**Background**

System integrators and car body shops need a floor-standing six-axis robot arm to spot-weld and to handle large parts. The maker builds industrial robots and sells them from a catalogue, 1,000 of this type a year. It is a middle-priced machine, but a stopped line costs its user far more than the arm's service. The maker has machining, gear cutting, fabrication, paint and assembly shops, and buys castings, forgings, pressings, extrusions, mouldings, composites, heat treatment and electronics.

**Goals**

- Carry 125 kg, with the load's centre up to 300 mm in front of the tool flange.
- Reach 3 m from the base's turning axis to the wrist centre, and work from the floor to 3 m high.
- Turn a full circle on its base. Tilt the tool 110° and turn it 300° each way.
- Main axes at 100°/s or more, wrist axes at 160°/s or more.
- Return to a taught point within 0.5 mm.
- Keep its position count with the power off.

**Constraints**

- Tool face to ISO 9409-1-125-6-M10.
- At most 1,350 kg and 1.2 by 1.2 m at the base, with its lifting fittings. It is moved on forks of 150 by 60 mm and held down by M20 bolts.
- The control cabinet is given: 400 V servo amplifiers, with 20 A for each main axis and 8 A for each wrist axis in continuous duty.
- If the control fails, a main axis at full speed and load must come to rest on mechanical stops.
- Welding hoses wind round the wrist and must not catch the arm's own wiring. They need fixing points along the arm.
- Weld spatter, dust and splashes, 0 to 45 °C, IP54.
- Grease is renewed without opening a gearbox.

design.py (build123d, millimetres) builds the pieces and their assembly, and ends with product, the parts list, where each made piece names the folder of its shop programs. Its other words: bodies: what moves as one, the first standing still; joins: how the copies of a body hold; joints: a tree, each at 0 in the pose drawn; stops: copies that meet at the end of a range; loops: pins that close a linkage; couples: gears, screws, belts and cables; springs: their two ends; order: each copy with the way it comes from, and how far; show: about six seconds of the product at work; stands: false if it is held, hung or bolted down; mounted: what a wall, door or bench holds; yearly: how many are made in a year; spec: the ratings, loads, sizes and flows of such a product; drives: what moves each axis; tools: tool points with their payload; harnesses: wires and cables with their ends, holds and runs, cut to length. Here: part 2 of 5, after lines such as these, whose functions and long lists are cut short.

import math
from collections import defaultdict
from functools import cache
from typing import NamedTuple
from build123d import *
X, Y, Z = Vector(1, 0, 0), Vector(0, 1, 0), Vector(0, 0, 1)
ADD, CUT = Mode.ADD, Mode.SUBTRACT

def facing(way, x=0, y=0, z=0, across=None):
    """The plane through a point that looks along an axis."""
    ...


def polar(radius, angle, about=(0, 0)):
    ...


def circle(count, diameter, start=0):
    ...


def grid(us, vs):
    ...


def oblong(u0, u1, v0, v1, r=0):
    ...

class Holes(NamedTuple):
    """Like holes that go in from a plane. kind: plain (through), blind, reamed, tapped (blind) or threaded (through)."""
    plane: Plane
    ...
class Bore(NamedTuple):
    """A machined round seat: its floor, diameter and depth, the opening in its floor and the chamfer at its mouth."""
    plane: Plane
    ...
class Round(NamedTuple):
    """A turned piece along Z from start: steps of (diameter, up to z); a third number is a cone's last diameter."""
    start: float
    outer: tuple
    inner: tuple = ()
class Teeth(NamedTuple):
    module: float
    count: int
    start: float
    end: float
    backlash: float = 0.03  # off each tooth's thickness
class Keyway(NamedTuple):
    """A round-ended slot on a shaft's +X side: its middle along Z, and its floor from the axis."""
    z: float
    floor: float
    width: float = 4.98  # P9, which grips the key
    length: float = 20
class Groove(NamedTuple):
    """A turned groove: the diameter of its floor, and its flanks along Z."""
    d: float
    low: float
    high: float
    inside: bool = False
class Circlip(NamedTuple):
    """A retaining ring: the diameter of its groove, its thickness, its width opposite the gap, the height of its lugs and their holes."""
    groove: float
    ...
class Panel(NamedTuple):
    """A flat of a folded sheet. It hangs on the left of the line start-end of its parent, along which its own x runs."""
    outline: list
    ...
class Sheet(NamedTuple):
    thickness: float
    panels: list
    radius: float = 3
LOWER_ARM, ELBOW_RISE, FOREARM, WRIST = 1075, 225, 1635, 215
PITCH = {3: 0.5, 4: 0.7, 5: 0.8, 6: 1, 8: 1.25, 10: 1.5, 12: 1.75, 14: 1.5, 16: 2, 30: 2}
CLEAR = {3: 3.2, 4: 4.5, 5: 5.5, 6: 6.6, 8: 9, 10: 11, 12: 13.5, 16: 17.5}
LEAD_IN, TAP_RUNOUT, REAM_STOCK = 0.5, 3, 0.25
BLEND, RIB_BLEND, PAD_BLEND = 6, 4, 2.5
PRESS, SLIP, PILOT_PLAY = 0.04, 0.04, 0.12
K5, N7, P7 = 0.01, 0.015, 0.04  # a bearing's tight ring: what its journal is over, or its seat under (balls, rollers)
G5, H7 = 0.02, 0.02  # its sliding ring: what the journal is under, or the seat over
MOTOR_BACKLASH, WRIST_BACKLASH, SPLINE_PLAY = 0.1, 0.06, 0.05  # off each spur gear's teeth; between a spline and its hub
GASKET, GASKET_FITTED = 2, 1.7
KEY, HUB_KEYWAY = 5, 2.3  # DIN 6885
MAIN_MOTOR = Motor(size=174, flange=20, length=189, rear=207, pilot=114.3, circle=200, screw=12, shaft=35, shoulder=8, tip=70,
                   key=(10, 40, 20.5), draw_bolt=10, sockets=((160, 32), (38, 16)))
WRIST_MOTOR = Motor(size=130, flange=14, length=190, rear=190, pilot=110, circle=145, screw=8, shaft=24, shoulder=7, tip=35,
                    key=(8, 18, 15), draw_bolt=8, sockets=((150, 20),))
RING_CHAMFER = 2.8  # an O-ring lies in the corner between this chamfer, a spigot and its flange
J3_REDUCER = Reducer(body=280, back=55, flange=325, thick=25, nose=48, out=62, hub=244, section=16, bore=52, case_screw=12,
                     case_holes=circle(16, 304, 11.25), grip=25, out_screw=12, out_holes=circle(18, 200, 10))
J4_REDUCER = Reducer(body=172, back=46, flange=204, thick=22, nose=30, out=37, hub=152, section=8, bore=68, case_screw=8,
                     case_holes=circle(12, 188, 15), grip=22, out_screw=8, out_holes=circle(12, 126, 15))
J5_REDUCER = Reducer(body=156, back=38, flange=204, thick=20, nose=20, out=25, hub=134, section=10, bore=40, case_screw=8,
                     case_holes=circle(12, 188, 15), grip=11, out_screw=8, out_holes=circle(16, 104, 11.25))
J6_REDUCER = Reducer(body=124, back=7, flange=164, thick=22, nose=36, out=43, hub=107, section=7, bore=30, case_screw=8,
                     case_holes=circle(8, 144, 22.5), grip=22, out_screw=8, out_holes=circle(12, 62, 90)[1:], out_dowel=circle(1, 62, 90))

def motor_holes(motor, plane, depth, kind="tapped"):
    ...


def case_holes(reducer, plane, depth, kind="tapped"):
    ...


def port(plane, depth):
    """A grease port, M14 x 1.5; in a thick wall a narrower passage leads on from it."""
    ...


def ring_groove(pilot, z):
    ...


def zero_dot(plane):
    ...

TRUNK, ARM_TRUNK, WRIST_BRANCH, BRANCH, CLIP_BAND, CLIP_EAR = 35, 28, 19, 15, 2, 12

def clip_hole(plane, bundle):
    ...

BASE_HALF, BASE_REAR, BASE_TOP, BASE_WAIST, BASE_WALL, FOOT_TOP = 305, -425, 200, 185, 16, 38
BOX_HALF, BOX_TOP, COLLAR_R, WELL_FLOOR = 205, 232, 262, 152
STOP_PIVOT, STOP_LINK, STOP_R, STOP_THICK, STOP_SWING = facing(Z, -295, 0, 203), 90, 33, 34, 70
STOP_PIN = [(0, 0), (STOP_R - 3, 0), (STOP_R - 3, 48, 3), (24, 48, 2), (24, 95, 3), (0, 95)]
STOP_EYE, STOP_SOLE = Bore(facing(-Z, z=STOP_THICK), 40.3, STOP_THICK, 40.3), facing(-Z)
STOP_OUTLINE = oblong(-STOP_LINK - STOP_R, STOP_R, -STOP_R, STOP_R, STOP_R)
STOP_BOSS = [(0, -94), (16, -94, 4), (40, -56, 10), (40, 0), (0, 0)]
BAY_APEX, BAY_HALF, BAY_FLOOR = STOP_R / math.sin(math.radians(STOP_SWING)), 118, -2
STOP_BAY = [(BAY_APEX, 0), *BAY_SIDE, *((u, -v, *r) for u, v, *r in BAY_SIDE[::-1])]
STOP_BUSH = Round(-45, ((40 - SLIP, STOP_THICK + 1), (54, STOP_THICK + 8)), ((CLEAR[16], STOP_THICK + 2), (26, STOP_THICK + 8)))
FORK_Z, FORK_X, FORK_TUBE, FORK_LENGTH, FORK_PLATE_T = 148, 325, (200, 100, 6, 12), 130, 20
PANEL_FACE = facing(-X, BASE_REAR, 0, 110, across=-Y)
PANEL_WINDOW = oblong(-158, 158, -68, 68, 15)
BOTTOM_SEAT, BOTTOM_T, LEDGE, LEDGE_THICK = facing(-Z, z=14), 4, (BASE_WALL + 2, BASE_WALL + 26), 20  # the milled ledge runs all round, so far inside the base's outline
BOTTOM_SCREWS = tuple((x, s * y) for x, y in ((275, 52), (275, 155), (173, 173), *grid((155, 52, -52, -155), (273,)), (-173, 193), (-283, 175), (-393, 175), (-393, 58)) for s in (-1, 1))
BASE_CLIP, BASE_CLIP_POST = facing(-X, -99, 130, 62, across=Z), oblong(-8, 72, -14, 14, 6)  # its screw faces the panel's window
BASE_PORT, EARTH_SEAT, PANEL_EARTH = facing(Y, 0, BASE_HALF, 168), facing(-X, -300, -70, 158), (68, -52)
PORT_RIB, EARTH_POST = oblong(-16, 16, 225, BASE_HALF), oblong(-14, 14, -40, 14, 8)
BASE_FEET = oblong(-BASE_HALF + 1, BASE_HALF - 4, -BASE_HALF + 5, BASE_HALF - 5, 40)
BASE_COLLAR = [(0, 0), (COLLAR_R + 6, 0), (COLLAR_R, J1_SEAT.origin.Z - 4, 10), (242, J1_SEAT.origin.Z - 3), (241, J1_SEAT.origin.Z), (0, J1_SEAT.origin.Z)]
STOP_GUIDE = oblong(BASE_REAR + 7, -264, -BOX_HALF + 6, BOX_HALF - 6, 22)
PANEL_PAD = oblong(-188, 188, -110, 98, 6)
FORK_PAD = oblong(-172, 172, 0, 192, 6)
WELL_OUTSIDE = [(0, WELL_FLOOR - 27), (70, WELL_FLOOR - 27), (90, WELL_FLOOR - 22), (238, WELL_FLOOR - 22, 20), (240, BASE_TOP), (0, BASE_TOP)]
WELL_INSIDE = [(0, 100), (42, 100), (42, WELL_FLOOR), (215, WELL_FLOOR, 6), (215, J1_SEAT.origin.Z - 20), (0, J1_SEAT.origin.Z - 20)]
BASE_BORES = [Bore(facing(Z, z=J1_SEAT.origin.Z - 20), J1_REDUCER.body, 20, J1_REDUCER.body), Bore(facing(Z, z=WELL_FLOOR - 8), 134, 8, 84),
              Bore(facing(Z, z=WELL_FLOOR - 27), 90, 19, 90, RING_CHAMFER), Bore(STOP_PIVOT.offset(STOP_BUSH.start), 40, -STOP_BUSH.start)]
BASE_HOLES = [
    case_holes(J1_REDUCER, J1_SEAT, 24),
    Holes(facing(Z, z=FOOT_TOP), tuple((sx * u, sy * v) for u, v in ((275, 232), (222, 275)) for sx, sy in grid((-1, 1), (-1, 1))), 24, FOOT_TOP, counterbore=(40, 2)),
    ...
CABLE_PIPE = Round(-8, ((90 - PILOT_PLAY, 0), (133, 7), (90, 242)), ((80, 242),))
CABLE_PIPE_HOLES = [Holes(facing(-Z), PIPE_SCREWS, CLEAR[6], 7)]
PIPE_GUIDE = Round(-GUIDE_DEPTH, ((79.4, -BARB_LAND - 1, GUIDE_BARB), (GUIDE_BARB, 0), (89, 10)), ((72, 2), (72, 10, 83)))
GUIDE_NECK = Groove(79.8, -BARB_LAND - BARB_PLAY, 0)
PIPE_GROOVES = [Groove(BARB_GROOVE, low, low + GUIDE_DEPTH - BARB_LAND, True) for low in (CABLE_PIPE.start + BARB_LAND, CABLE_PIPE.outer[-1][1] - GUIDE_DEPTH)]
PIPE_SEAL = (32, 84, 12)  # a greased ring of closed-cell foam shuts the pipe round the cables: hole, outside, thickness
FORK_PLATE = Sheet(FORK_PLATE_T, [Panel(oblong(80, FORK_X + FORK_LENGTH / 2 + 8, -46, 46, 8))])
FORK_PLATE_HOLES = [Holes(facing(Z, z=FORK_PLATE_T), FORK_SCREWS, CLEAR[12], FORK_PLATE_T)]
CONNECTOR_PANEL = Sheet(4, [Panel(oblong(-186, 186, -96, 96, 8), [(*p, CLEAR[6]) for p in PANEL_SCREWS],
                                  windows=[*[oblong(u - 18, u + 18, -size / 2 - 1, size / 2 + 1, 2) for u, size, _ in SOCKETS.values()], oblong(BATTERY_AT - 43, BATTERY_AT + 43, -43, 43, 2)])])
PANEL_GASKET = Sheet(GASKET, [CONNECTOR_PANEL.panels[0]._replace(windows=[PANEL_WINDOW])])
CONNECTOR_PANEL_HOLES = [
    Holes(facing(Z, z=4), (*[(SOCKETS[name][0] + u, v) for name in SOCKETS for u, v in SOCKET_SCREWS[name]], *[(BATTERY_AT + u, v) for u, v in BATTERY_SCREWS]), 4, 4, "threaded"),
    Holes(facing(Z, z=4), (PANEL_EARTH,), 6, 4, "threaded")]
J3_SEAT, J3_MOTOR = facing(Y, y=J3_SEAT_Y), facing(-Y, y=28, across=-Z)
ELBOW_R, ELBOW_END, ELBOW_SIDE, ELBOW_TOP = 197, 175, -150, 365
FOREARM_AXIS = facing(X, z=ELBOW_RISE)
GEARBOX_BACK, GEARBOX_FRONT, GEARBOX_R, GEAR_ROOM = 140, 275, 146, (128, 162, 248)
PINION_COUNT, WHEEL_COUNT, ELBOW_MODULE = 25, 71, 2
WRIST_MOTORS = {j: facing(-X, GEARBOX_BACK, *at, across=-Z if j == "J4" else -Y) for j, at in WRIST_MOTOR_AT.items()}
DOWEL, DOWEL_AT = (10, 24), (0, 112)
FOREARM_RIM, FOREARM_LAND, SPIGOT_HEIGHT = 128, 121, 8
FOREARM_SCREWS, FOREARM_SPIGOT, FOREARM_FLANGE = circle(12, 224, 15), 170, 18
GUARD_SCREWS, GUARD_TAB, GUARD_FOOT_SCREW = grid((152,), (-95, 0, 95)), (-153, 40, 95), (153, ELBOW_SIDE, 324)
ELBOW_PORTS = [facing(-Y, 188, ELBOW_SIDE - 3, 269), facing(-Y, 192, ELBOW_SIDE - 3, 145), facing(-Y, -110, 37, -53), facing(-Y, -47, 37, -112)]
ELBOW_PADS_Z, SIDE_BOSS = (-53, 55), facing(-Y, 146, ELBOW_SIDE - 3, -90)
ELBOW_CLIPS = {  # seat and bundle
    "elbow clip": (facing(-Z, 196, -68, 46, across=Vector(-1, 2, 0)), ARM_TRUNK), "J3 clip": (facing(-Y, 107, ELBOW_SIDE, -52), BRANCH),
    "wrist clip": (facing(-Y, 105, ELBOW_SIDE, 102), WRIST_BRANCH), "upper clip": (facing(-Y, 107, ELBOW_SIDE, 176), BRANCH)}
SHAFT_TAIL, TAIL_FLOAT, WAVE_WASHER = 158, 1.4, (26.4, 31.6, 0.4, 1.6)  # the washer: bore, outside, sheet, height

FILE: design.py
ELBOW_HOLES = [
    case_holes(J3_REDUCER, J3_SEAT, 24), motor_holes(MAIN_MOTOR, J3_MOTOR, 23), *[motor_holes(WRIST_MOTOR, p, 13) for p in WRIST_MOTORS.values()],
    Holes(FOREARM_AXIS.offset(GEARBOX_FRONT), FOREARM_SCREWS, 10, 19, "tapped"),
    Holes(FOREARM_AXIS.offset(GEARBOX_FRONT), (DOWEL_AT,), DOWEL[0], DOWEL[1] / 2, "reamed"),
    Holes(facing(-Y, y=ELBOW_SIDE - 4), grid((177, 234), ELBOW_PADS_Z), 10, 15, "tapped"), Holes(SIDE_BOSS, ((0, 0),), 6, 10, "tapped"),
    Holes(facing(Z, z=ELBOW_TOP), GUARD_SCREWS, 6, 12, "tapped"), *[Holes(facing(-Y, *at), ((0, 0),), 6, 12, "tapped") for at in (GUARD_TAB, GUARD_FOOT_SCREW)],
    Holes(facing(X, 248), grid((-128,), (-69, -54, 38, 52)), 6, 10, "tapped"), *[clip_hole(seat, bundle) for seat, bundle in ELBOW_CLIPS.values()],
    *[h for p, depth in zip(ELBOW_PORTS, (38, 60, 29, 29)) for h in port(p, depth)]]
J4_SEAT_X = -234  # from the wrist centre
FOREARM_END = FOREARM + J4_SEAT_X
FOREARM_R, FOREARM_WALL, ROOT_WALL, TAPER_END, BELL_R, J4_SEAT_DEPTH = 72, 10, 20, 950, 106, 42
J4_THREAD, J4_SHANK_RELIEF = 36, 7  # depths of the holes for the J4 reducer's screws; a plain mouth clears the end of each screw's shank
SEAL_WEB = 1312  # its lip seal keeps the wrist's grease out of the tube
FOREARM_PADS, FOREARM_PAD_Z = (422.5, 592.5, 1140), ELBOW_RISE + 84
FOREARM_OUTSIDE = [((FOREARM_SPIGOT - PILOT_PLAY) / 2, GEARBOX_FRONT - SPIGOT_HEIGHT), ((FOREARM_SPIGOT - PILOT_PLAY) / 2, GEARBOX_FRONT), (FOREARM_LAND, GEARBOX_FRONT), (FOREARM_LAND, GEARBOX_FRONT + 2), (FOREARM_RIM, GEARBOX_FRONT + 2), (FOREARM_RIM, GEARBOX_FRONT + FOREARM_FLANGE, 3),
                   (99, GEARBOX_FRONT + FOREARM_FLANGE + 1, 4), (FOREARM_R, 365, 120), (FOREARM_R, 1304, 30), (BELL_R, 1340, 20), (BELL_R, FOREARM_END)]
FOREARM_INSIDE = [(J4_REDUCER.body / 2, FOREARM_END), (J4_REDUCER.body / 2, FOREARM_END - J4_SEAT_DEPTH), (88, FOREARM_END - J4_SEAT_DEPTH), (88, 1340, 4), (66, SEAL_WEB, 4), (36, SEAL_WEB), (36, SEAL_WEB - 12),
                  (FOREARM_R - FOREARM_WALL, SEAL_WEB - 12, 4), (FOREARM_R - FOREARM_WALL, TAPER_END), (FOREARM_R - ROOT_WALL, 362, 100), (76, 296, 8), (36, 292), (36, GEARBOX_FRONT - SPIGOT_HEIGHT)]
BRACKET_SEAT, BRACKET_SCREWS = facing(-Z, 366, 0, ELBOW_RISE - 82), ((-3, 0), (29, 0))
CABLE_BRACKET = Sheet(6, [Panel([(-14, 12, 8), (-42, -106, 8), (16, -92, 8), (42, 12, 8)], [(*p, CLEAR[6]) for p in BRACKET_SCREWS])])
BRACKET_CLIP = Plane(Pos(-22, -88, CABLE_BRACKET.thickness) * Rot(0, 0, 30))
CABLE_BRACKET_HOLES = [clip_hole(BRACKET_CLIP, ARM_TRUNK)._replace(depth=CABLE_BRACKET.thickness, kind="threaded")]
FOREARM_PORTS = [facing(Y * s, 1320, 104 * s, ELBOW_RISE) for s in (-1, 1)]
WASHER_SEAT, THICK_WASHER = GEARBOX_FRONT + FOREARM_FLANGE + 1, (10.5, 28, 4)  # each screw is tightened to 30 kN, which bear on the faced flange with 58 MPa
WASHER_LAND = (97.5, 127)
FOREARM_BORES = [Bore(facing(-X, 280, 0, ELBOW_RISE), 80 + H7, 13, 72), Bore(FOREARM_AXIS.offset(FOREARM_END - J4_SEAT_DEPTH), J4_REDUCER.body, J4_SEAT_DEPTH, J4_REDUCER.body),
                 Bore(FOREARM_AXIS.offset(SEAL_WEB - 8), 80, 8, 72)]
FOREARM_HOLES = [
    Holes(facing(-X, GEARBOX_FRONT, 0, ELBOW_RISE), FOREARM_SCREWS, CLEAR[10], FOREARM_FLANGE + 1),
    case_holes(J4_REDUCER, FOREARM_AXIS.offset(FOREARM_END), J4_THREAD)._replace(counterbore=(CLEAR[J4_REDUCER.case_screw], J4_SHANK_RELIEF)),
    Holes(facing(-X, GEARBOX_FRONT, 0, ELBOW_RISE, across=-Y), (DOWEL_AT,), DOWEL[0] + 0.03, DOWEL[1] / 2, "reamed"),
    Holes(facing(Z, z=FOREARM_PAD_Z), grid(FOREARM_PADS, (-15, 15)), 10, 15, "tapped"), Holes(BRACKET_SEAT, BRACKET_SCREWS, 6, 13, "tapped"),
    *[h for p in FOREARM_PORTS for h in port(p, 38)]]

GUARD_Y, GUARD_BACK, GUARD_FRONT, GUARD_LOW, GUARD_FAR, GUARD_ROOF, GUARD_CORNER = -213, -133, 134, -43, 135, 62, 28
SETBACK, SEAM = 3 * math.tan(math.pi / 8), 1
SIDE_X, SIDE_Z = GUARD_BACK + GUARD_CORNER + SETBACK, ELBOW_TOP - GUARD_ROOF - SETBACK
ROOF_FLAT, CORNER_FLAT = GUARD_ROOF * math.sqrt(2) - 2 * SETBACK, GUARD_CORNER * math.sqrt(2) - 2 * SETBACK
ROOF_X, ROOF_Y, BACK_Y = SIDE_X + 3, GUARD_Y + GUARD_ROOF + SETBACK, GUARD_Y + GUARD_CORNER + SETBACK
ROOF_LENGTH, SIDE_HEIGHT, BACK_HEIGHT = 165 - GUARD_BACK - SEAM, SIDE_Z - GUARD_LOW - 3, ELBOW_TOP - GUARD_LOW - SEAM
TAB_AT, TAB_LINE = GUARD_TAB[2] - GUARD_LOW, GUARD_TAB[1] - 5 - BACK_Y
GUARD_RETURN, RETURN_TOP, GUARD_FOOT = ELBOW_SIDE - GUARD_Y - 8, SIDE_Z - 6, 18
GUARD = Sheet(2, [
    Panel([(SIDE_X, GUARD_LOW), (GUARD_FRONT, GUARD_LOW), (GUARD_FRONT, SIDE_Z), (ROOF_X, SIDE_Z), (ROOF_X, SIDE_Z - 3), (SIDE_X, SIDE_Z - 3)], ((-36, -32, 7), (52, -32, 7))),
    Panel([(0, 0), (GUARD_FRONT - ROOF_X, 0), (165 - ROOF_X, ROOF_FLAT), (GUARD_BACK + SEAM - ROOF_X, ROOF_FLAT), (GUARD_BACK + SEAM - ROOF_X, CORNER_FLAT + 1), (-5.5, 2), (0, 2)],
          (), 0, (ROOF_X, SIDE_Z), (GUARD_FRONT, SIDE_Z), -45),
    Panel([(0, 0), (ROOF_LENGTH, 0), (ROOF_LENGTH, GUARD_FAR - ROOF_Y, 6), (0, GUARD_FAR - ROOF_Y)], [(x - GUARD_BACK - SEAM, y - ROOF_Y, 7) for x, y in GUARD_SCREWS],
          1, (GUARD_BACK + SEAM - ROOF_X, ROOF_FLAT), (165 - ROOF_X, ROOF_FLAT), -45),
    Panel([(0, 0), (SIDE_HEIGHT, 0), (SIDE_HEIGHT, 2), (SIDE_HEIGHT + 5.5, 2), (SIDE_HEIGHT + GUARD_CORNER + 2, CORNER_FLAT - 2), (SIDE_HEIGHT + GUARD_CORNER + 2, CORNER_FLAT), (0, CORNER_FLAT)],
          (), 0, (SIDE_X, GUARD_LOW), (SIDE_X, SIDE_Z - 3), -45),
    Panel([(0, 0), (SIDE_HEIGHT + GUARD_CORNER + 2, 0), (BACK_HEIGHT, GUARD_ROOF - GUARD_CORNER), (BACK_HEIGHT, GUARD_FAR - BACK_Y), (205, GUARD_FAR - BACK_Y, 6),
           (205, TAB_LINE - 4, 2), (TAB_AT + 20, TAB_LINE - 4, 2), (TAB_AT + 20, TAB_LINE), (TAB_AT - 20, TAB_LINE), (TAB_AT - 20, TAB_LINE - 4, 2), (0, TAB_LINE - 4, 6)],
          (), 3, (0, CORNER_FLAT), (SIDE_HEIGHT + GUARD_CORNER + 2, CORNER_FLAT), -45),
    Panel(oblong(0, SIDE_HEIGHT - 3, 0, GUARD_RETURN), (), 0, (GUARD_FRONT, RETURN_TOP), (GUARD_FRONT, GUARD_LOW), -90),
    Panel([(0, 0), (40, 0), (40, 28, 8), (0, 28, 8)], ((20, GUARD_BACK - 5 - GUARD_TAB[0], 7),), 4, (TAB_AT - 20, TAB_LINE), (TAB_AT + 20, TAB_LINE), 90),
    Panel([(0, 0), (SIDE_HEIGHT - 3, 0), (SIDE_HEIGHT - 3, GUARD_FOOT, 4), (-38, GUARD_FOOT, 4), (-38, 3, 4), (0, 3)],
          ((RETURN_TOP - GUARD_FOOT_SCREW[2], GUARD_FOOT_SCREW[0] - GUARD_FRONT - 8, 7),), 5, (0, GUARD_RETURN), (SIDE_HEIGHT - 3, GUARD_RETURN), 90)])

# Gears and nested shafts of the forearm, along Z = the forearm's X
GEAR_PLANE, WHEEL_WIDTH = {"J4": 225, "J5": 195, "J6": 168}, 18
WHEEL_TEETH = {j: Teeth(ELBOW_MODULE, WHEEL_COUNT, x, x + WHEEL_WIDTH, MOTOR_BACKLASH) for j, x in GEAR_PLANE.items()}
PINION_TEETH = {j: Teeth(ELBOW_MODULE, PINION_COUNT, x - GEARBOX_BACK - 1, x - GEARBOX_BACK + WHEEL_WIDTH + 1, MOTOR_BACKLASH) for j, x in GEAR_PLANE.items()}
PINIONS = {j: Round(WRIST_MOTOR.shoulder, ((42, t.start), (54, t.end)), ((24, 37), (9, t.end - 9), (14, t.end)) if j == "J4" else ((24, 37), (9, t.end))) for j, t in PINION_TEETH.items()}
PINION_CHIP_ROOM = Groove(32, 26, 30, True)
WHEELS = {"J4": Round(224, ((72, 225), (146, 243), (72, 264), (63, 267)), ((55 - 0.04, 267),)),
          "J5": Round(193, ((56, 195), (146, 213), (52, 222), (46, 224)), ((40 - 0.03, 224),)),
          "J6": Round(165, ((26, 168), (146, 186), (32, 191), (26, 193)), ((20 - 0.02, 193),))}
SHAFT_TUBES = {"J4": (60, 4, 290, FOREARM - 372), "J5": (43, 4, 240, FOREARM - 338), "J6": (24, 3, 270, FOREARM - 310)}  # outside, wall, from, to
# Each shaft is welded up, straightened, and then ground true to its spline. A wheel grips its stub only beyond the bearing inside it.
STUB_SPIGOT, TUBE_PLAY = 25, 0.3
REAR_STUBS = {"J4": Round(224, ((54.6, 236), (55 + K5, 280), (60, 290), (52 - TUBE_PLAY, 290 + STUB_SPIGOT)), ((50 + H7, 230), (46, 290 + STUB_SPIGOT))),
              "J5": Round(193, ((39.6, 203), (40 + K5, 230), (43, 240), (35 - TUBE_PLAY, 240 + STUB_SPIGOT)), ((32 + H7, 200), (27, 240 + STUB_SPIGOT))),
              "J6": Round(SHAFT_TAIL, ((20 + K5, 200), (24, 270), (18 - TUBE_PLAY, 270 + STUB_SPIGOT)))}
# The front stubs, from their tubes' ends. Their splines and the tracks of seals and needles are case hardened; the end that is welded stays soft.
# The J4 and J5 stubs each carry a lip seal that keeps the wrist's grease out of their tube, and every spline lies in that grease.
# The J6 stub runs in a needle bearing in the J5 stub, so its pointed nose stands on the axis when the wrist goes on.
FRONT_STUBS = {"J4": Round(-STUB_SPIGOT, ((52 - TUBE_PLAY, 0), (60, 50), (50.4, 64), (55, 88)), ((46, 44), (43, 84), (47, 88))),
               "J5": Round(-STUB_SPIGOT, ((35 - TUBE_PLAY, 0), (43, 6), (40, 184)), ((27, 78), (18.5, 81, 18.5), (23, 99), (24.5, 184))),
               "J6": Round(-STUB_SPIGOT, ((18 - TUBE_PLAY, 0), (24, 36), (24, 46, 19), (17 - 0.02, 72), (13.4, 83), (16.2, 95), (16.2, 99, 11)))}
STUB_SOFT_END, J6_STEADY = 35, 86
SPLINES = {"J4": Teeth(1, 53, 64, 88), "J5": Teeth(1, 26, 156, 180), "J6": Teeth(0.6, 25, 195, 210)}  # on the J4 stub and the mitre pinions; 20 MPa at peak torque
J6_STUB_SPLINE, SPLINE_CHIP_ROOM = SPLINES["J6"]._replace(start=83, end=99), Groove(29, 151, 157, True)
STUB_SEALS = {"J4": (40, 47, 4, 88), "J5": (17, 23, 3, 84)}  # shaft, outside, width, place of the open face
SHAFT_KEYWAYS = {"J4": Keyway(250, 24.5), "J5": Keyway(213.5, 17), "J6": Keyway(179, 7)}  # under wheels that are pressed on

# ---------------------------------------------------------------- wrist, from its centre
J5_SEAT_Y, ROLL_DRUM_R, PITCH_NEAR, PITCH_ARM_FOOT, CASE_HALF = -108, 109, -134, -96, 56
J4_SEAT, J5_SEAT, J6_SEAT = facing(X, J4_SEAT_X), facing(-Y, y=J5_SEAT_Y), facing(X, 150)
J4_OUT_X, J5_OUT_Y = J4_SEAT_X + J4_REDUCER.out, J5_SEAT_Y - J5_REDUCER.out
NECK_R, ROLL_FLANGE, ROLL_FAR, FAR_BEARING_Y, CARTRIDGE_SINK = 54, (92, -200, -176), 67, 46, 8
ROLL_DRUM = [(0, J5_SEAT_Y), (ROLL_DRUM_R, J5_SEAT_Y), (ROLL_DRUM_R, -84, 8), (88, -61, 14), (57, -52, 8), (57, ROLL_FAR, 6), (0, ROLL_FAR)]
ROLL_GUSSET = [(-135, -40), (-92, -84), (-40, -84), (-40, -40)]
ROLL_INSIDE = [(0, J5_SEAT_Y + 14), (80, J5_SEAT_Y + 14), (80, -68, 3), (46, -62, 4), (46, 42, 6), (36, 42), (36, ROLL_FAR), (0, ROLL_FAR)]
ROLL_BORES = [Bore(facing(-X, J4_OUT_X), J4_REDUCER.hub, 3, 107), Bore(facing(-X, J4_OUT_X + CARTRIDGE_SINK), 107, CARTRIDGE_SINK, 86),
              Bore(facing(-X, -110), 86, -110 - CARTRIDGE_SINK - J4_OUT_X, 86), Bore(J5_SEAT.offset(-14), J5_REDUCER.body, 14, J5_REDUCER.body),
              Bore(facing(Y, y=FAR_BEARING_Y), 80 - N7, ROLL_FAR - FAR_BEARING_Y, 72)]
MITRE_CARTRIDGE_SCREWS = circle(4, 96)
ROLL_PORT = facing(-Z, z=-62)  # lets out what is pumped in at the wrist cover
ROLL_HOLES = [Holes(facing(-X, J4_OUT_X), J4_REDUCER.out_holes, CLEAR[8], 18), case_holes(J5_REDUCER, J5_SEAT, 16),
              Holes(ROLL_BORES[1].plane, MITRE_CARTRIDGE_SCREWS, 4, 10, "tapped"), *port(ROLL_PORT, 18), zero_dot(facing(Z, -193, 0, ROLL_FLANGE[0]))]
ROLL_GRIP, ROLL_POCKET, ROLL_SPOT = 14, 17, 2  # the J4 screws stand in cast pockets, on spot faces
ROLL_SCREW_SEATS = Holes(facing(X, J4_OUT_X + ROLL_GRIP + 2 * ROLL_SPOT), J4_REDUCER.out_holes, 14, 2 * ROLL_SPOT, "blind")
SPUR_TEETH = Teeth(2.5, 22, 97, 112, WRIST_BACKLASH)
SPUR_STEP = SPUR_TEETH.module * SPUR_TEETH.count
PITCH_BACK, PITCH_HALF, CASE_Y, CASE_FLOOR = 128, 84, (70, 116), 84
FOOT_SEAT, FOOT_THICK, FOOT_PAD = facing(-X, 126), 14, oblong(PITCH_NEAR + 3, PITCH_ARM_FOOT + 2, -66, 66, 14)  # both faces of this joint are milled
FOOT_DOWEL, FOOT_DOWELS, FOOT_DOWEL_OUT = (8, 32), grid((-112,), (-36, 36)), 13  # a round one and a diamond pin
CASE_OUTLINE, CASE_ROOM = oblong(-50, J6_SEAT.origin.X, -CASE_HALF, CASE_HALF, 18), oblong(-35, 143, -42, 42, 26)
CASE_SCREWS = grid((-32, 55, 135), (-48, 48))
CARTRIDGE_SCREWS = grid((-33, 33), (-11, 11))
PITCH_ARM_Y, PITCH_ARM_R, PITCH_ARM_SCREWS = (-147, -131), 90, grid((-112,), (-54, -18, 18, 54))
WRIST_COVER_SCREWS = circle(8, 158, 33)
PITCH_FRONT = oblong(PITCH_NEAR, CASE_Y[1] - 8, -PITCH_HALF, PITCH_HALF, 32)
MITRE_BOX = [(PITCH_BACK + 2, -PITCH_HALF + 2), (PITCH_BACK + 2, PITCH_HALF - 2), (68.5, 0, 32)]
PITCH_ARM_PLATE = [(10, -PITCH_HALF), (FOOT_SEAT.origin.X, -PITCH_HALF, 13), (FOOT_SEAT.origin.X, PITCH_HALF, 13), (10, PITCH_HALF)]
PITCH_BORES = [Bore(J6_SEAT.offset(-8), J6_REDUCER.body, 8, 58), *[Bore(facing(Y, x, y), 55, CASE_FLOOR - y, 56, 1.2) for x, y in ((0, CASE_Y[0]), (2 * SPUR_STEP, 15))]]
PITCH_PORTS = [facing(-Z, 12, 100, -CASE_HALF), facing(Z, 98, 100, CASE_HALF), facing(-Y, 102, -38)]  # in and out for the spur gears, in for J6
FRONT_THICK = J6_SEAT.origin.X - FOOT_SEAT.origin.X
PITCH_HOLES = [
    case_holes(J6_REDUCER, J6_SEAT, 15), Holes(J6_SEAT, PITCH_ARM_SCREWS, CLEAR[10], FRONT_THICK, counterbore=(17, 12)),
    Holes(J6_SEAT, FOOT_DOWELS, FOOT_DOWEL[0] - 0.02, FRONT_THICK, "reamed"),
    Holes(facing(Y, y=CASE_Y[1]), CASE_SCREWS, 5, 10, "tapped"), Holes(facing(Y, SPUR_STEP, CASE_FLOOR), ((0, 0),), 15, 14, "reamed"),
    *[Holes(facing(Y, x, CASE_FLOOR, across=Z), CARTRIDGE_SCREWS, 5, 8, "tapped") for x in (0, 2 * SPUR_STEP)],
    *[h for p, depth in zip(PITCH_PORTS, (14, 14, 18)) for h in port(p, depth)]]
PITCH_ARM_BORES = [Bore(facing(Y, y=J5_OUT_Y), J5_REDUCER.hub, 2, 60), Bore(facing(-Y, y=J5_OUT_Y), 60, J5_OUT_Y - PITCH_ARM_Y[0], 60, RING_CHAMFER)]
PITCH_ARM_HOLES = [Holes(facing(-Y, y=PITCH_ARM_Y[0]), J5_REDUCER.out_holes, CLEAR[8], 14, counterbore=(14, 8.5)),
                   Holes(facing(-Y, y=PITCH_ARM_Y[0]), WRIST_COVER_SCREWS, 5, 16, "threaded"), Holes(facing(X, FOOT_SEAT.origin.X), PITCH_ARM_SCREWS, 10, FOOT_THICK, "threaded"),
                   Holes(facing(X, FOOT_SEAT.origin.X), FOOT_DOWELS, FOOT_DOWEL[0] + 0.02, FOOT_THICK, "reamed"), zero_dot(facing(Z, 0, -137, PITCH_ARM_R))]
WRIST_COVER = Round(-8, ((PITCH_ARM_BORES[1].d - PILOT_PLAY, 0), (2 * PITCH_ARM_R, 7)))
WRIST_COVER_HOLES = [Holes(facing(Z, z=7), WRIST_COVER_SCREWS, CLEAR[5], 7, counterbore=(10, 4)), *port(facing(Z, z=7), 15)]
GEAR_COVER = Sheet(4, [Panel(CASE_OUTLINE, [(*p, CLEAR[5]) for p in CASE_SCREWS])])
GEAR_GASKET = Sheet(GASKET, [GEAR_COVER.panels[0]._replace(windows=[CASE_ROOM])])
FLANGE_FACE = WRIST - J6_SEAT.origin.X - J6_REDUCER.out
FLANGE_FLOOR, FLANGE_DOWEL = facing(Z, z=FLANGE_FACE - 8), (8, 20)
TOOL_FLANGE = Round(-3, ((160, FLANGE_FACE),), ((J6_REDUCER.hub, 0), (0, FLANGE_FLOOR.origin.Z), (80, FLANGE_FACE)))  # ISO 9409-1-125-6-M10: recess 80 H7, pin hole 10 H7
TOOL_FLANGE_HOLES = [Holes(FLANGE_FLOOR, J6_REDUCER.out_holes, CLEAR[8], FLANGE_FLOOR.origin.Z, counterbore=(14, 8.5)),
                     Holes(FLANGE_FLOOR, J6_REDUCER.out_dowel, FLANGE_DOWEL[0] + 0.02, FLANGE_FLOOR.origin.Z, "reamed"),
                     port(FLANGE_FLOOR, FLANGE_FLOOR.origin.Z)[0]._replace(counterbore=(20, 3.5)),  # lets out the grease of J6
                     Holes(facing(Z, z=FLANGE_FACE), circle(6, 125), 10, FLANGE_FACE + 3, "threaded"), Holes(facing(Z, z=FLANGE_FACE), (polar(62.5, 90),), 10, FLANGE_FACE + 3, "reamed"),
                     zero_dot(facing(Y, 0, 80, 2))]

# Mitre gears, along Z from the cones' apex, and their cartridges
LARGE_MITRE, SMALL_MITRE = Teeth(3.5, 22, 28, 44), Teeth(3.5, 14, 17.5, 31)
MITRE_ADDENDUM, MITRE_DEDENDUM = 0.8, 1.05
SHIMS = {"Shim 30": (30, 42, 1), "Shim 15": (15, 21, 0.5)}  # behind the pinions; their thickness is picked to set each mesh


def mitre_head(teeth):
    """The face cone and the rim of a mitre gear's blank, as steps."""
    pitch, tip = teeth.module * teeth.count / 2, MITRE_ADDENDUM * teeth.module / math.sqrt(2)
    return (2 * teeth.start * (pitch + tip) / (pitch - tip), pitch - tip, 2 * (pitch + tip)), (2 * (pitch + tip), teeth.end)


RACE_WASHER, RACE_FACE = (17, 30, 2.75), 33  # the thrust needles run between this washer and the J6 pinion's ground back
J5_MITRE_PINION = Round(28, (*mitre_head(LARGE_MITRE), (37, 49), (30 - G5, 144), (23.4, 156), (28, 180)), ((56, RACE_FACE), (30.4, RACE_FACE + RACE_WASHER[2]), (23, 125), (18, 180)))
J5_MITRE_GEAR = Round(28, (*mitre_head(LARGE_MITRE), (36, 68), (24.03, 98)))
J6_MITRE_PINION = Round(17.5, (*mitre_head(SMALL_MITRE), (17 - 0.02, 184), (13.4, SPLINES["J6"].start), (16.2, SPLINES["J6"].end)))
J6_COUPLING = Round(184.5, ((23.5, 232), (23.5, 237.5, 20)), ((14.2, 237.5),))  # it floats on both splines; its taper leads it into the J5 stub
CROSS_MITRE = Round(17.5, (*mitre_head(SMALL_MITRE), (20, 32.5), (15 + K5, SPUR_TEETH.end + 1)))
J6_MITRE_GEAR = Round(17.5, (*mitre_head(SMALL_MITRE), (20, 33), (15.025, 60)))
J5_GEAR_KEYWAY, CROSS_KEYWAY, J6_GEAR_KEYWAY = Keyway(84, 9), Keyway(101.5, 4.5), Keyway(47, 4.5)
LOCK_THREAD, LOCK_NUT, LOCK_NUT_AT, GRUB_ANGLE = (30, 1.5, 131, 144), (45, 9), 133, 45
MITRE_SPACER = Round(63, ((37, 120),), ((30.2, 120),))  # the nut clamps both inner rings through it
J6_CIRCLIP = Circlip(16.2, 1, 2.3, 3.6, 1.7)  # DIN 471
CIRCLIP_GROOVE = Groove(J6_CIRCLIP.groove, 180.2, 181.3)
CARTRIDGE_END = -J4_OUT_X - 0.5  # short of the J4 reducer's face
MITRE_CARTRIDGE = Round(50, ((85, 110), (86 - SLIP, -J4_OUT_X - CARTRIDGE_SINK), (106.5, CARTRIDGE_END)), ((55 - N7, 63), (50, 120), (55 - N7, 134), (60, CARTRIDGE_END)))
MITRE_CARTRIDGE_HOLES = [Holes(facing(Z, z=CARTRIDGE_END), MITRE_CARTRIDGE_SCREWS, CLEAR[4], CARTRIDGE_SINK - 0.5, counterbore=(8, 4))]
KEY_HOLE = Holes(Plane(Rot(0, 0, GRUB_ANGLE) * facing(X, 43, 0, LOCK_NUT_AT + LOCK_NUT[1] / 2).location), ((0, 0),), 8, 17)  # a hex key reaches the nut's locking screw through it
CROSS_CARTRIDGE = Round(33, ((55 - G5, CASE_FLOOR), (80, CASE_FLOOR + 6)), ((32 - N7, 42), (28, CASE_FLOOR - 3), (32 - N7, CASE_FLOOR + 6)))
CROSS_CARTRIDGE_FLATS, CROSS_RING_Z = 58, CASE_FLOOR - 7
CROSS_RING_GROOVE = ring_groove(55, CROSS_RING_Z)
CROSS_CARTRIDGE_HOLES = [Holes(facing(Z, z=CASE_FLOOR + 6), CARTRIDGE_SCREWS, CLEAR[5], 6)]
SPUR_GEAR = Round(CASE_FLOOR + 6, ((22, CASE_FLOOR + 8), (30, SPUR_TEETH.start), (60, SPUR_TEETH.end)), ((15 - 0.015, SPUR_TEETH.end),))
IDLER = Round(SPUR_TEETH.start, ((60, SPUR_TEETH.end), (30, SPUR_TEETH.end + 5)), ((21, SPUR_TEETH.end + 5),))
IDLER_PIN = Round(CASE_Y[0] + 1, ((15 + PRESS, CASE_FLOOR), (26, SPUR_TEETH.start - 0.2), (15 - 0.02, SPUR_TEETH.end + 5)))

# ---------------------------------------------------------------- encoder, along Z from a motor's rear face
CAP_ACROSS, CAP_FLANGE, CAP_HEIGHT, CAP_WALL, CAP_NOSE, CAP_DRAFT = 84, 90, 28, 2.5, (62, 22), 2
CAP_SCREWS, BOARD_SCREWS, BOARD_Z, BOARD_T = circle(4, 98, 45), ((0, -25), (0, 25)), 4, 1.6
BOARD_OUTLINE = [(52, -17), (52, 17), (28, 17), (13, 32), (-13, 32), (-32, 13), (-32, -13), (-13, -32), (13, -32), (28, -17)]
ENCODER_MOUTH = facing(X, CAP_NOSE[0] + 13, 0, 14, across=-Z)
SOCKET_HEIGHT = 16
CAP_EAR, CAP_SEAL, CAP_SEAL_FITTED, CAP_SEAL_WIDTH, GROMMET_SQUEEZE = 4, 2, 1.5, 4, 0.4  # the flange stops on the motor and sets the seal's squeeze
NOTCH_HALF, NOTCH_HEIGHT, SHUT_OFF = 9.1, 22.1, 4  # the mould's halves shut on each other in the notch, so its sides lean more than the walls
NOTCH_LEAN = NOTCH_HEIGHT * math.tan(math.radians(SHUT_OFF))
SOCKET_NOTCH = [(-NOTCH_HALF - NOTCH_LEAN, 0), (NOTCH_HALF + NOTCH_LEAN, 0), (NOTCH_HALF, NOTCH_HEIGHT), (-NOTCH_HALF, NOTCH_HEIGHT)]
GROMMET_BACK, GROMMET_FLANGE = 56.6, [(-13, 0), (13, 0), (12, 24, 2), (-12, 24, 2)]
# The code disc's hub is centred on the rotor's end, and the magnet in the hub
ROTOR_END, MAGNET = -3, Round(-1, ((8, 1.5),))
CODE_DISC = Round(-10, ((16, 0), (26, 1.5)), ((10.02, ROTOR_END), (0, MAGNET.start), (8.04, 1.5)))
SOCKET_X, SOCKET_EAR, PIN_HOLE = 46, 2, 1
SOCKET_EARS, SOCKET_PINS = grid((SOCKET_X,), (-13.5, 13.5)), (*(polar(2.75, 360 * k / 7, (SOCKET_X, 0)) for k in range(7)), (SOCKET_X, 0))
MOTOR_SEAMS, END_COVER_SCREWS = (86, 156), circle(4, 168, 22.5)
PLUGS = {"Power plug": (32, 42, 56, 52), "Brake plug": (16, 23, 38, 30), "Wrist power plug": (20, 26, 17, 40), "Encoder plug": (12, 17, 14, 28)}  # thread, across, height, reach


# ================================================================ features
def corners(points):
    """For each corner (u, v, radius) of a closed outline: where its arc begins, its middle, its end and its centre."""
    out = []
    for before, here, after in zip([points[-1], *points], points, [*points[1:], points[0]]):
        p, radius = Vector(*here[:2]), here[2] if len(here) > 2 else 0
        a, b = (Vector(*before[:2]) - p).normalized(), (Vector(*after[:2]) - p).normalized()
        if radius:
            half, inward = math.acos(a.dot(b)) / 2, (a + b).normalized()
            centre = p + inward * (radius / math.sin(half))
            out.append((p + a * (radius / math.tan(half)), centre - inward * radius, p + b * (radius / math.tan(half)), centre))
        else:
            out.append((p, None, p, None))
    return out


def outline(points):
    """The face inside an outline with rounded corners."""
    bends = corners([p for p, following in zip(points, [*points[1:], points[0]]) if p != following])
    edges = []
    for (start, middle, end, _), following in zip(bends, [*bends[1:], bends[0]]):
        if middle is not None:
            edges.append(Edge.make_three_point_arc(start, middle, end))
        if (following[0] - end).length > 1e-6:
            edges.append(Edge.make_line(end, following[0]))
    face = Face(Wire(edges))
    return face if face.normal_at().Z > 0 else -face


def slab(plane, points, low, high, edge=0):
    solid = Solid.extrude(plane.offset(low) * outline(points), plane.z_dir * (high - low))
    if edge:
        solid = solid.fillet(edge, [e for f in solid.faces().filter_by(plane) for e in f.edges()])
    return solid


def pad(plane, points, low, high, edge=0, mode=ADD):
    """An outline extruded between two heights over a plane, with its rims rounded."""
    add(slab(plane, points, low, high, edge), mode=mode)


def wall(points, near, far, edge=0, mode=ADD):
    """An outline in x and z, extruded between two values of y."""
    pad(Plane.XZ, points, -far, -near, edge, mode)


def inset(points, by):
    """A counter-clockwise outline moved inward."""
    out = []
    for before, here, after in zip([points[-1], *points], points, [*points[1:], points[0]]):
        p, radius = Vector(*here[:2]), here[2] if len(here) > 2 else 0
        a, b = (p - Vector(*before[:2])).normalized(), (Vector(*after[:2]) - p).normalized()
        q = p + Z.cross(a + b) * (by / (1 + a.dot(b)))
        out.append((q.X, q.Y, radius and radius - math.copysign(1, a.cross(b).Z) * by))
    return out


def tapered(plane, points, height, draft):
    top = inset(points, abs(height) * math.tan(math.radians(draft)))
    return Solid.make_loft([(plane * outline(points)).outer_wire(), (plane.offset(height) * outline(top)).outer_wire()], ruled=True)


def drafted(plane, points, height, draft=1.5, edge=0, mode=ADD):
    """A counter-clockwise outline extruded with draft, with its far rim rounded."""
    solid = tapered(plane, points, height, draft)
    if edge:
        solid = solid.fillet(edge, solid.faces().sort_by(Axis(plane.origin, plane.z_dir * height))[-1].edges())
    add(solid, mode=mode)


def revolved(plane, points):
    return plane * Solid.revolve(Plane.XZ * outline(points), 360, Axis.Z)


def spin(plane, points, mode=ADD):
    """An outline of (radius, height, corner radius) revolved about a plane's normal."""
    add(revolved(plane, points), mode=mode)


def rod(plane, d, low, high, at=(0, 0)):
    return Solid.make_cylinder(d / 2, high - low, Plane(plane.from_local_coords((*at, low)), plane.x_dir, plane.z_dir))


def boss(plane, d, low, high, points=((0, 0),), mode=ADD):
    add([rod(plane, d, low, high, p) for p in points], mode=mode)


def ring(inner, outer, low, high, mode=ADD):
    spin(Plane.XY, oblong(inner / 2, outer / 2, low, high), mode)


def bore(seats):
    """Round seats, each with its lead-in."""
    add([revolved(s.plane, [(0, 0), (s.d / 2, 0), (s.d / 2, s.depth - s.lead), (s.d / 2 + s.lead, s.depth), (0, s.depth)]) for s in seats], mode=CUT)


def drill(groups):
    tools = []
    for h in groups:
        steps = [(h.counterbore[0] / 2, -h.counterbore[1])] if h.counterbore else []
        steps.append((h.d / 2, -h.depth))
        if h.kind == "tapped":
            steps.append(((h.d - PITCH[h.d]) / 2, -h.depth - TAP_RUNOUT * PITCH[h.d]))
        if h.kind == "reamed":
            steps = [(h.d / 2, -h.depth - 1), ((h.d - REAM_STOCK) / 2, -h.depth - 2)]
        tops = [0, *(z for _, z in steps)]
        tool = revolved(Plane.XY, [(0, 0), *(p for (r, z), top in zip(steps, tops) for p in ((r, top), (r, z))), (0, tops[-1])])
        tools += [h.plane.location * Pos(*p) * tool for p in h.points]
    if tools:
        add(tools, mode=CUT)


def contour(start, steps, side, lead=lambda d: LEAD_IN):
    """(radius, z) along the outside (side 1) or the bore (side -1) of a turned piece; edges that stand out are chamfered."""
    points, low = [], start
    for k, (d, high, *cone) in enumerate(steps):
        first, last = d / 2, (cone[0] if cone else d) / 2
        rise = side * (first - points[-1][0]) if k else math.inf
        fall = side * (last - steps[k + 1][0] / 2) if k + 1 < len(steps) else math.inf
        a, b = (min(lead(d), max(step, 0)) * bool(d) * (not cone) for step in (rise, fall))
        points += [(first - side * a, low), (first, low + a), (last, high - b), (last - side * b, high)]
        low = high
    return [p for p, q in zip(points, [None, *points]) if q is None or math.dist(p, q) > 1e-6]


def turn(piece):
    inner = piece.inner or ((0, piece.outer[-1][1]),)
    spin(Plane.XY, contour(piece.start, piece.outer, 1) + contour(piece.start, inner, -1)[::-1])


def groove(*grooves):
    for g in grooves:
        ring(*((0, g.d) if g.inside else (g.d, g.d + 4)), g.low, g.high, CUT)


def half_tooth(teeth, radius):
    """Half the angle that a 20 degree involute tooth fills at a radius."""
    pitch, pressure = teeth.module * teeth.count / 2, math.radians(20)
    roll = math.acos(min(1, pitch * math.cos(pressure) / radius))
    return (math.pi * teeth.module / 2 - teeth.backlash) / 2 / pitch + math.tan(pressure) - pressure - math.tan(roll) + roll


def spur_teeth(teeth):
    """Cuts the gaps; a tooth stands on +X."""
    m, pitch = teeth.module, teeth.module * teeth.count / 2
    root = pitch - 1.25 * m
    foot = max(pitch * math.cos(math.radians(20)), root + 0.1)
    radii = [root, *(foot + (pitch + 1.1 * m - foot) * (k / 5) ** 1.5 for k in range(6))]
    flanks = [[Vector(*polar(r, 360 * k / teeth.count - s * math.degrees(half_tooth(teeth, r)))) for r in radii[::s]] for k in range(teeth.count) for s in (1, -1)]
    edges = []
    for rising, falling, following in zip(flanks[::2], flanks[1::2], [*flanks[2::2], flanks[0]]):
        edges += [Edge.make_line(*rising[:2]), Edge.make_spline(rising[1:]), Edge.make_line(rising[-1], falling[0]),
                  Edge.make_spline(falling[:-1]), Edge.make_line(*falling[-2:]), Edge.make_line(falling[-1], following[0])]
    gaps = Face(Wire.make_circle(pitch + 3 * m), [Wire(edges)])
    extrude(Pos(0, 0, teeth.start) * gaps, amount=teeth.end - teeth.start, dir=Z, mode=CUT)


def spline_hole(teeth, minor):
    """The outline that is broached into a hub for an involute spline."""
    pitch = teeth.module * teeth.count / 2
    radii = [minor / 2 - 0.05, *(pitch + teeth.module * height for height in (-0.2, 0.4, 1.15))]
    halves = [(r, math.degrees(half_tooth(teeth, r) + SPLINE_PLAY / 2 / pitch)) for r in radii]
    return [polar(r, 360 * k / teeth.count - s * half) for k in range(teeth.count) for s in (1, -1) for r, half in halves[::s]]


def mitre_flank(teeth):
    """One flank of the gap on +X at the heel, from root to tip: the involute of the back cone. All its lines meet at the apex."""
    m, count = teeth.module, teeth.count * math.sqrt(2)
    cone = m * count / 2
    flank = []
    for height in (-MITRE_DEDENDUM, -0.45, 0, 0.45, MITRE_ADDENDUM + 0.2):
        r = cone + height * m
        angle = math.pi / count - half_tooth(teeth._replace(count=count), r)
        across, up = (r * math.sin(angle), r * math.cos(angle) - cone) if flank else (0.47 * m, height * m)
        flank.append(Vector((cone + up) / math.sqrt(2), across, (cone - up) / math.sqrt(2)))
    return flank


def mitre_teeth(teeth):
    flank = mitre_flank(teeth)
    gap = [*flank, *(Vector(p.X, -p.Y, p.Z) for p in flank[::-1])]
    tool = Solid.make_loft([Wire.make_polygon([p * f for p in gap]) for f in (0.5, 1.35)], ruled=True)
    add([Rot(0, 0, 360 * (k + 0.5) / teeth.count) * tool for k in range(teeth.count)], mode=CUT)

def key_outline(way):
    return oblong(-way.width / 2, way.width / 2, way.z - way.length / 2, way.z + way.length / 2, way.width / 2)


def keyway(*ways):
    for way in ways:
        pad(Plane.YZ, key_outline(way), way.floor, way.floor + 13, mode=CUT)


def hub_keyway(d, low, high, width=KEY, depth=HUB_KEYWAY):
    """DIN 6885 keyway in a bore, on +X."""
    pad(Plane.XY, oblong(0, d / 2 + depth, -width / 2, width / 2), low, high, mode=CUT)


def fold(sheet):
    """The flats of a sheet, and the bends between them."""
    t, places = sheet.thickness, []
    for panel in sheet.panels:
        place = Location()
        if panel.angle:
            along = Vector(*panel.end) - Vector(*panel.start)
            hinge = places[panel.parent] * Pos(*panel.start) * Rot(0, 0, math.degrees(math.atan2(along.Y, along.X)))
            axis = t + sheet.radius if panel.angle > 0 else -sheet.radius
            add(hinge * Solid.revolve(Plane.XZ * outline(oblong(0, along.length, 0, t)), abs(panel.angle), Axis((0, 0, axis), X * panel.angle)))
            place = hinge * Pos(0, 0, axis) * Rot(panel.angle, 0, 0) * Pos(0, 0, -axis)
        places.append(place)
        pad(Plane(place), panel.outline, 0, t)
        for u, v, d in panel.holes:
            boss(Plane(place), d, 0, t, [(u, v)], CUT)
        for window in panel.windows:
            pad(Plane(place), window, 0, t, mode=CUT)


def machined(casting, holes):
    with BuildPart() as piece:
        add(casting)
        drill(holes)
    return piece.part


def turned(shape, holes=(), keyways=()):
    with BuildPart() as piece:
        turn(shape)
        drill(holes)
        keyway(*keyways)
    return piece.part


def folded(sheet, holes=()):
    with BuildPart() as piece:
        fold(sheet)
        drill(holes)
    return piece.part


# ================================================================ base
def base_plan(by=0):
    half, waist, box = BASE_HALF, BASE_WAIST, BOX_HALF
    side = [(half, waist, 30), (waist, waist, 30), (waist, half - 2, 26), (-waist, half - 2, 26), (-waist, box, 30), (BASE_REAR + 2, box, 26)]
    return [(x, y, r if r > 0 else BLEND) for x, y, r in inset(side + [(x, -y, r) for x, y, r in side[::-1]], by)]


@cache
def base_outside():
    with BuildPart() as base:
        drafted(Plane.XY, base_plan(), BASE_TOP, 1, edge=10)
        drafted(Plane.XY, BASE_FEET, FOOT_TOP, 2, edge=4)  # feet
        fillet(base.new_edges, BLEND)
        spin(Plane.XY, BASE_COLLAR)
        fillet(base.new_edges, BLEND)
        drafted(facing(Z, z=BASE_TOP - 20), STOP_GUIDE, BOX_TOP - BASE_TOP + 20, 2)  # the stop's cheeks
        fillet(base.new_edges, RIB_BLEND)
        pad(PANEL_FACE, PANEL_PAD, -24, 0)
        for side in (-1, 1):  # pads for the fork pockets
            pad(facing(Y * side, y=side * BASE_HALF, across=X * -side), FORK_PAD, -20, 0)
            fillet(base.new_edges, RIB_BLEND)
    return base.part


@cache
def base_casting():
    with BuildPart() as room:
        drafted(facing(Z, z=-1), base_plan(LEDGE[0]), BASE_TOP - BASE_WALL, 0)
        pad(BOTTOM_SEAT, base_plan(), -LEDGE_THICK, 0, mode=CUT)  # the bottom cover's ledge
        pad(BOTTOM_SEAT, base_plan(LEDGE[1]), -LEDGE_THICK, 0)
        spin(Plane.XY, WELL_OUTSIDE, CUT)  # the reducer's well
        pad(BASE_CLIP, BASE_CLIP_POST, -20, 0, mode=CUT)
        spin(STOP_PIVOT, STOP_BOSS, CUT)
        pad(Plane.XY, PORT_RIB, WELL_FLOOR, BASE_TOP, mode=CUT)
        pad(EARTH_SEAT, EARTH_POST, -24, 0, mode=CUT)
    with BuildPart() as base:
        add(base_outside())
        add(room.part, mode=CUT)
        spin(Plane.XY, WELL_INSIDE, CUT)
        pad(PANEL_FACE, PANEL_WINDOW, -40, 1, mode=CUT)
        pad(STOP_PIVOT, STOP_BAY, BAY_FLOOR, 40, mode=CUT)
        boss(STOP_PIVOT, 2 * STOP_R + 10, BAY_FLOOR, 40, mode=CUT)
        boss(STOP_PIVOT, 2 * STOP_R - 4, BAY_FLOOR, 0)  # the stop's seat
        bore(BASE_BORES)
    return base.part


def make_base():
    return machined(base_casting(), BASE_HOLES)


def bottom_sheet():
    """It shuts the base from below, and the slack of the J1 cables slides on it in grease."""
    return Sheet(BOTTOM_T, [Panel(base_plan(BASE_WALL + 4), [(*p, CLEAR[6]) for p in BOTTOM_SCREWS])])


def make_bottom_cover():
    return folded(bottom_sheet())


def bottom_gasket():
    return Sheet(GASKET, [bottom_sheet().panels[0]._replace(windows=[base_plan(LEDGE[1])])])


def make_bottom_gasket():
    return folded(bottom_gasket())


def make_panel_gasket():
    return folded(PANEL_GASKET)


def make_pipe_seal():
    hole, outside, thick = PIPE_SEAL
    with BuildPart() as seal:
        ring(hole, outside, 0, thick)
    return seal.part


def make_cable_pipe():
    with BuildPart() as pipe:
        turn(CABLE_PIPE)
        groove(*PIPE_GROOVES)
        drill(CABLE_PIPE_HOLES)
    return pipe.part


def make_pipe_guide():
    with BuildPart() as guide:
        turn(PIPE_GUIDE)
        groove(GUIDE_NECK)
    return guide.part


def stop_casting(stock=0):
    with BuildPart() as stop:
        pad(Plane.XY, STOP_OUTLINE, -stock, STOP_THICK)
        spin(facing(Z, -STOP_LINK), STOP_PIN)
        fillet(stop.new_edges, PAD_BLEND)
        boss(Plane.XY, STOP_EYE.d - 2 * stock, -stock, STOP_THICK, mode=CUT)
    return stop.part


def make_swing_stop():
    with BuildPart() as stop:
        add(stop_casting())
        bore([STOP_EYE])
    return stop.part


def make_stop_bush():
    return turned(STOP_BUSH)


def make_connector_panel():
    return folded(CONNECTOR_PANEL, CONNECTOR_PANEL_HOLES)


def make_fork_plate():
    return folded(FORK_PLATE, FORK_PLATE_HOLES)


def make_fork_pocket():
    wide, high, thick, corner = FORK_TUBE
    with BuildPart() as pocket:
        with BuildSketch(Plane.YZ):
            RectangleRounded(wide, high, corner)
            RectangleRounded(wide - 2 * thick, high - 2 * thick, corner - thick, mode=CUT)
        extrude(amount=FORK_LENGTH / 2, both=True)
    return pocket.part
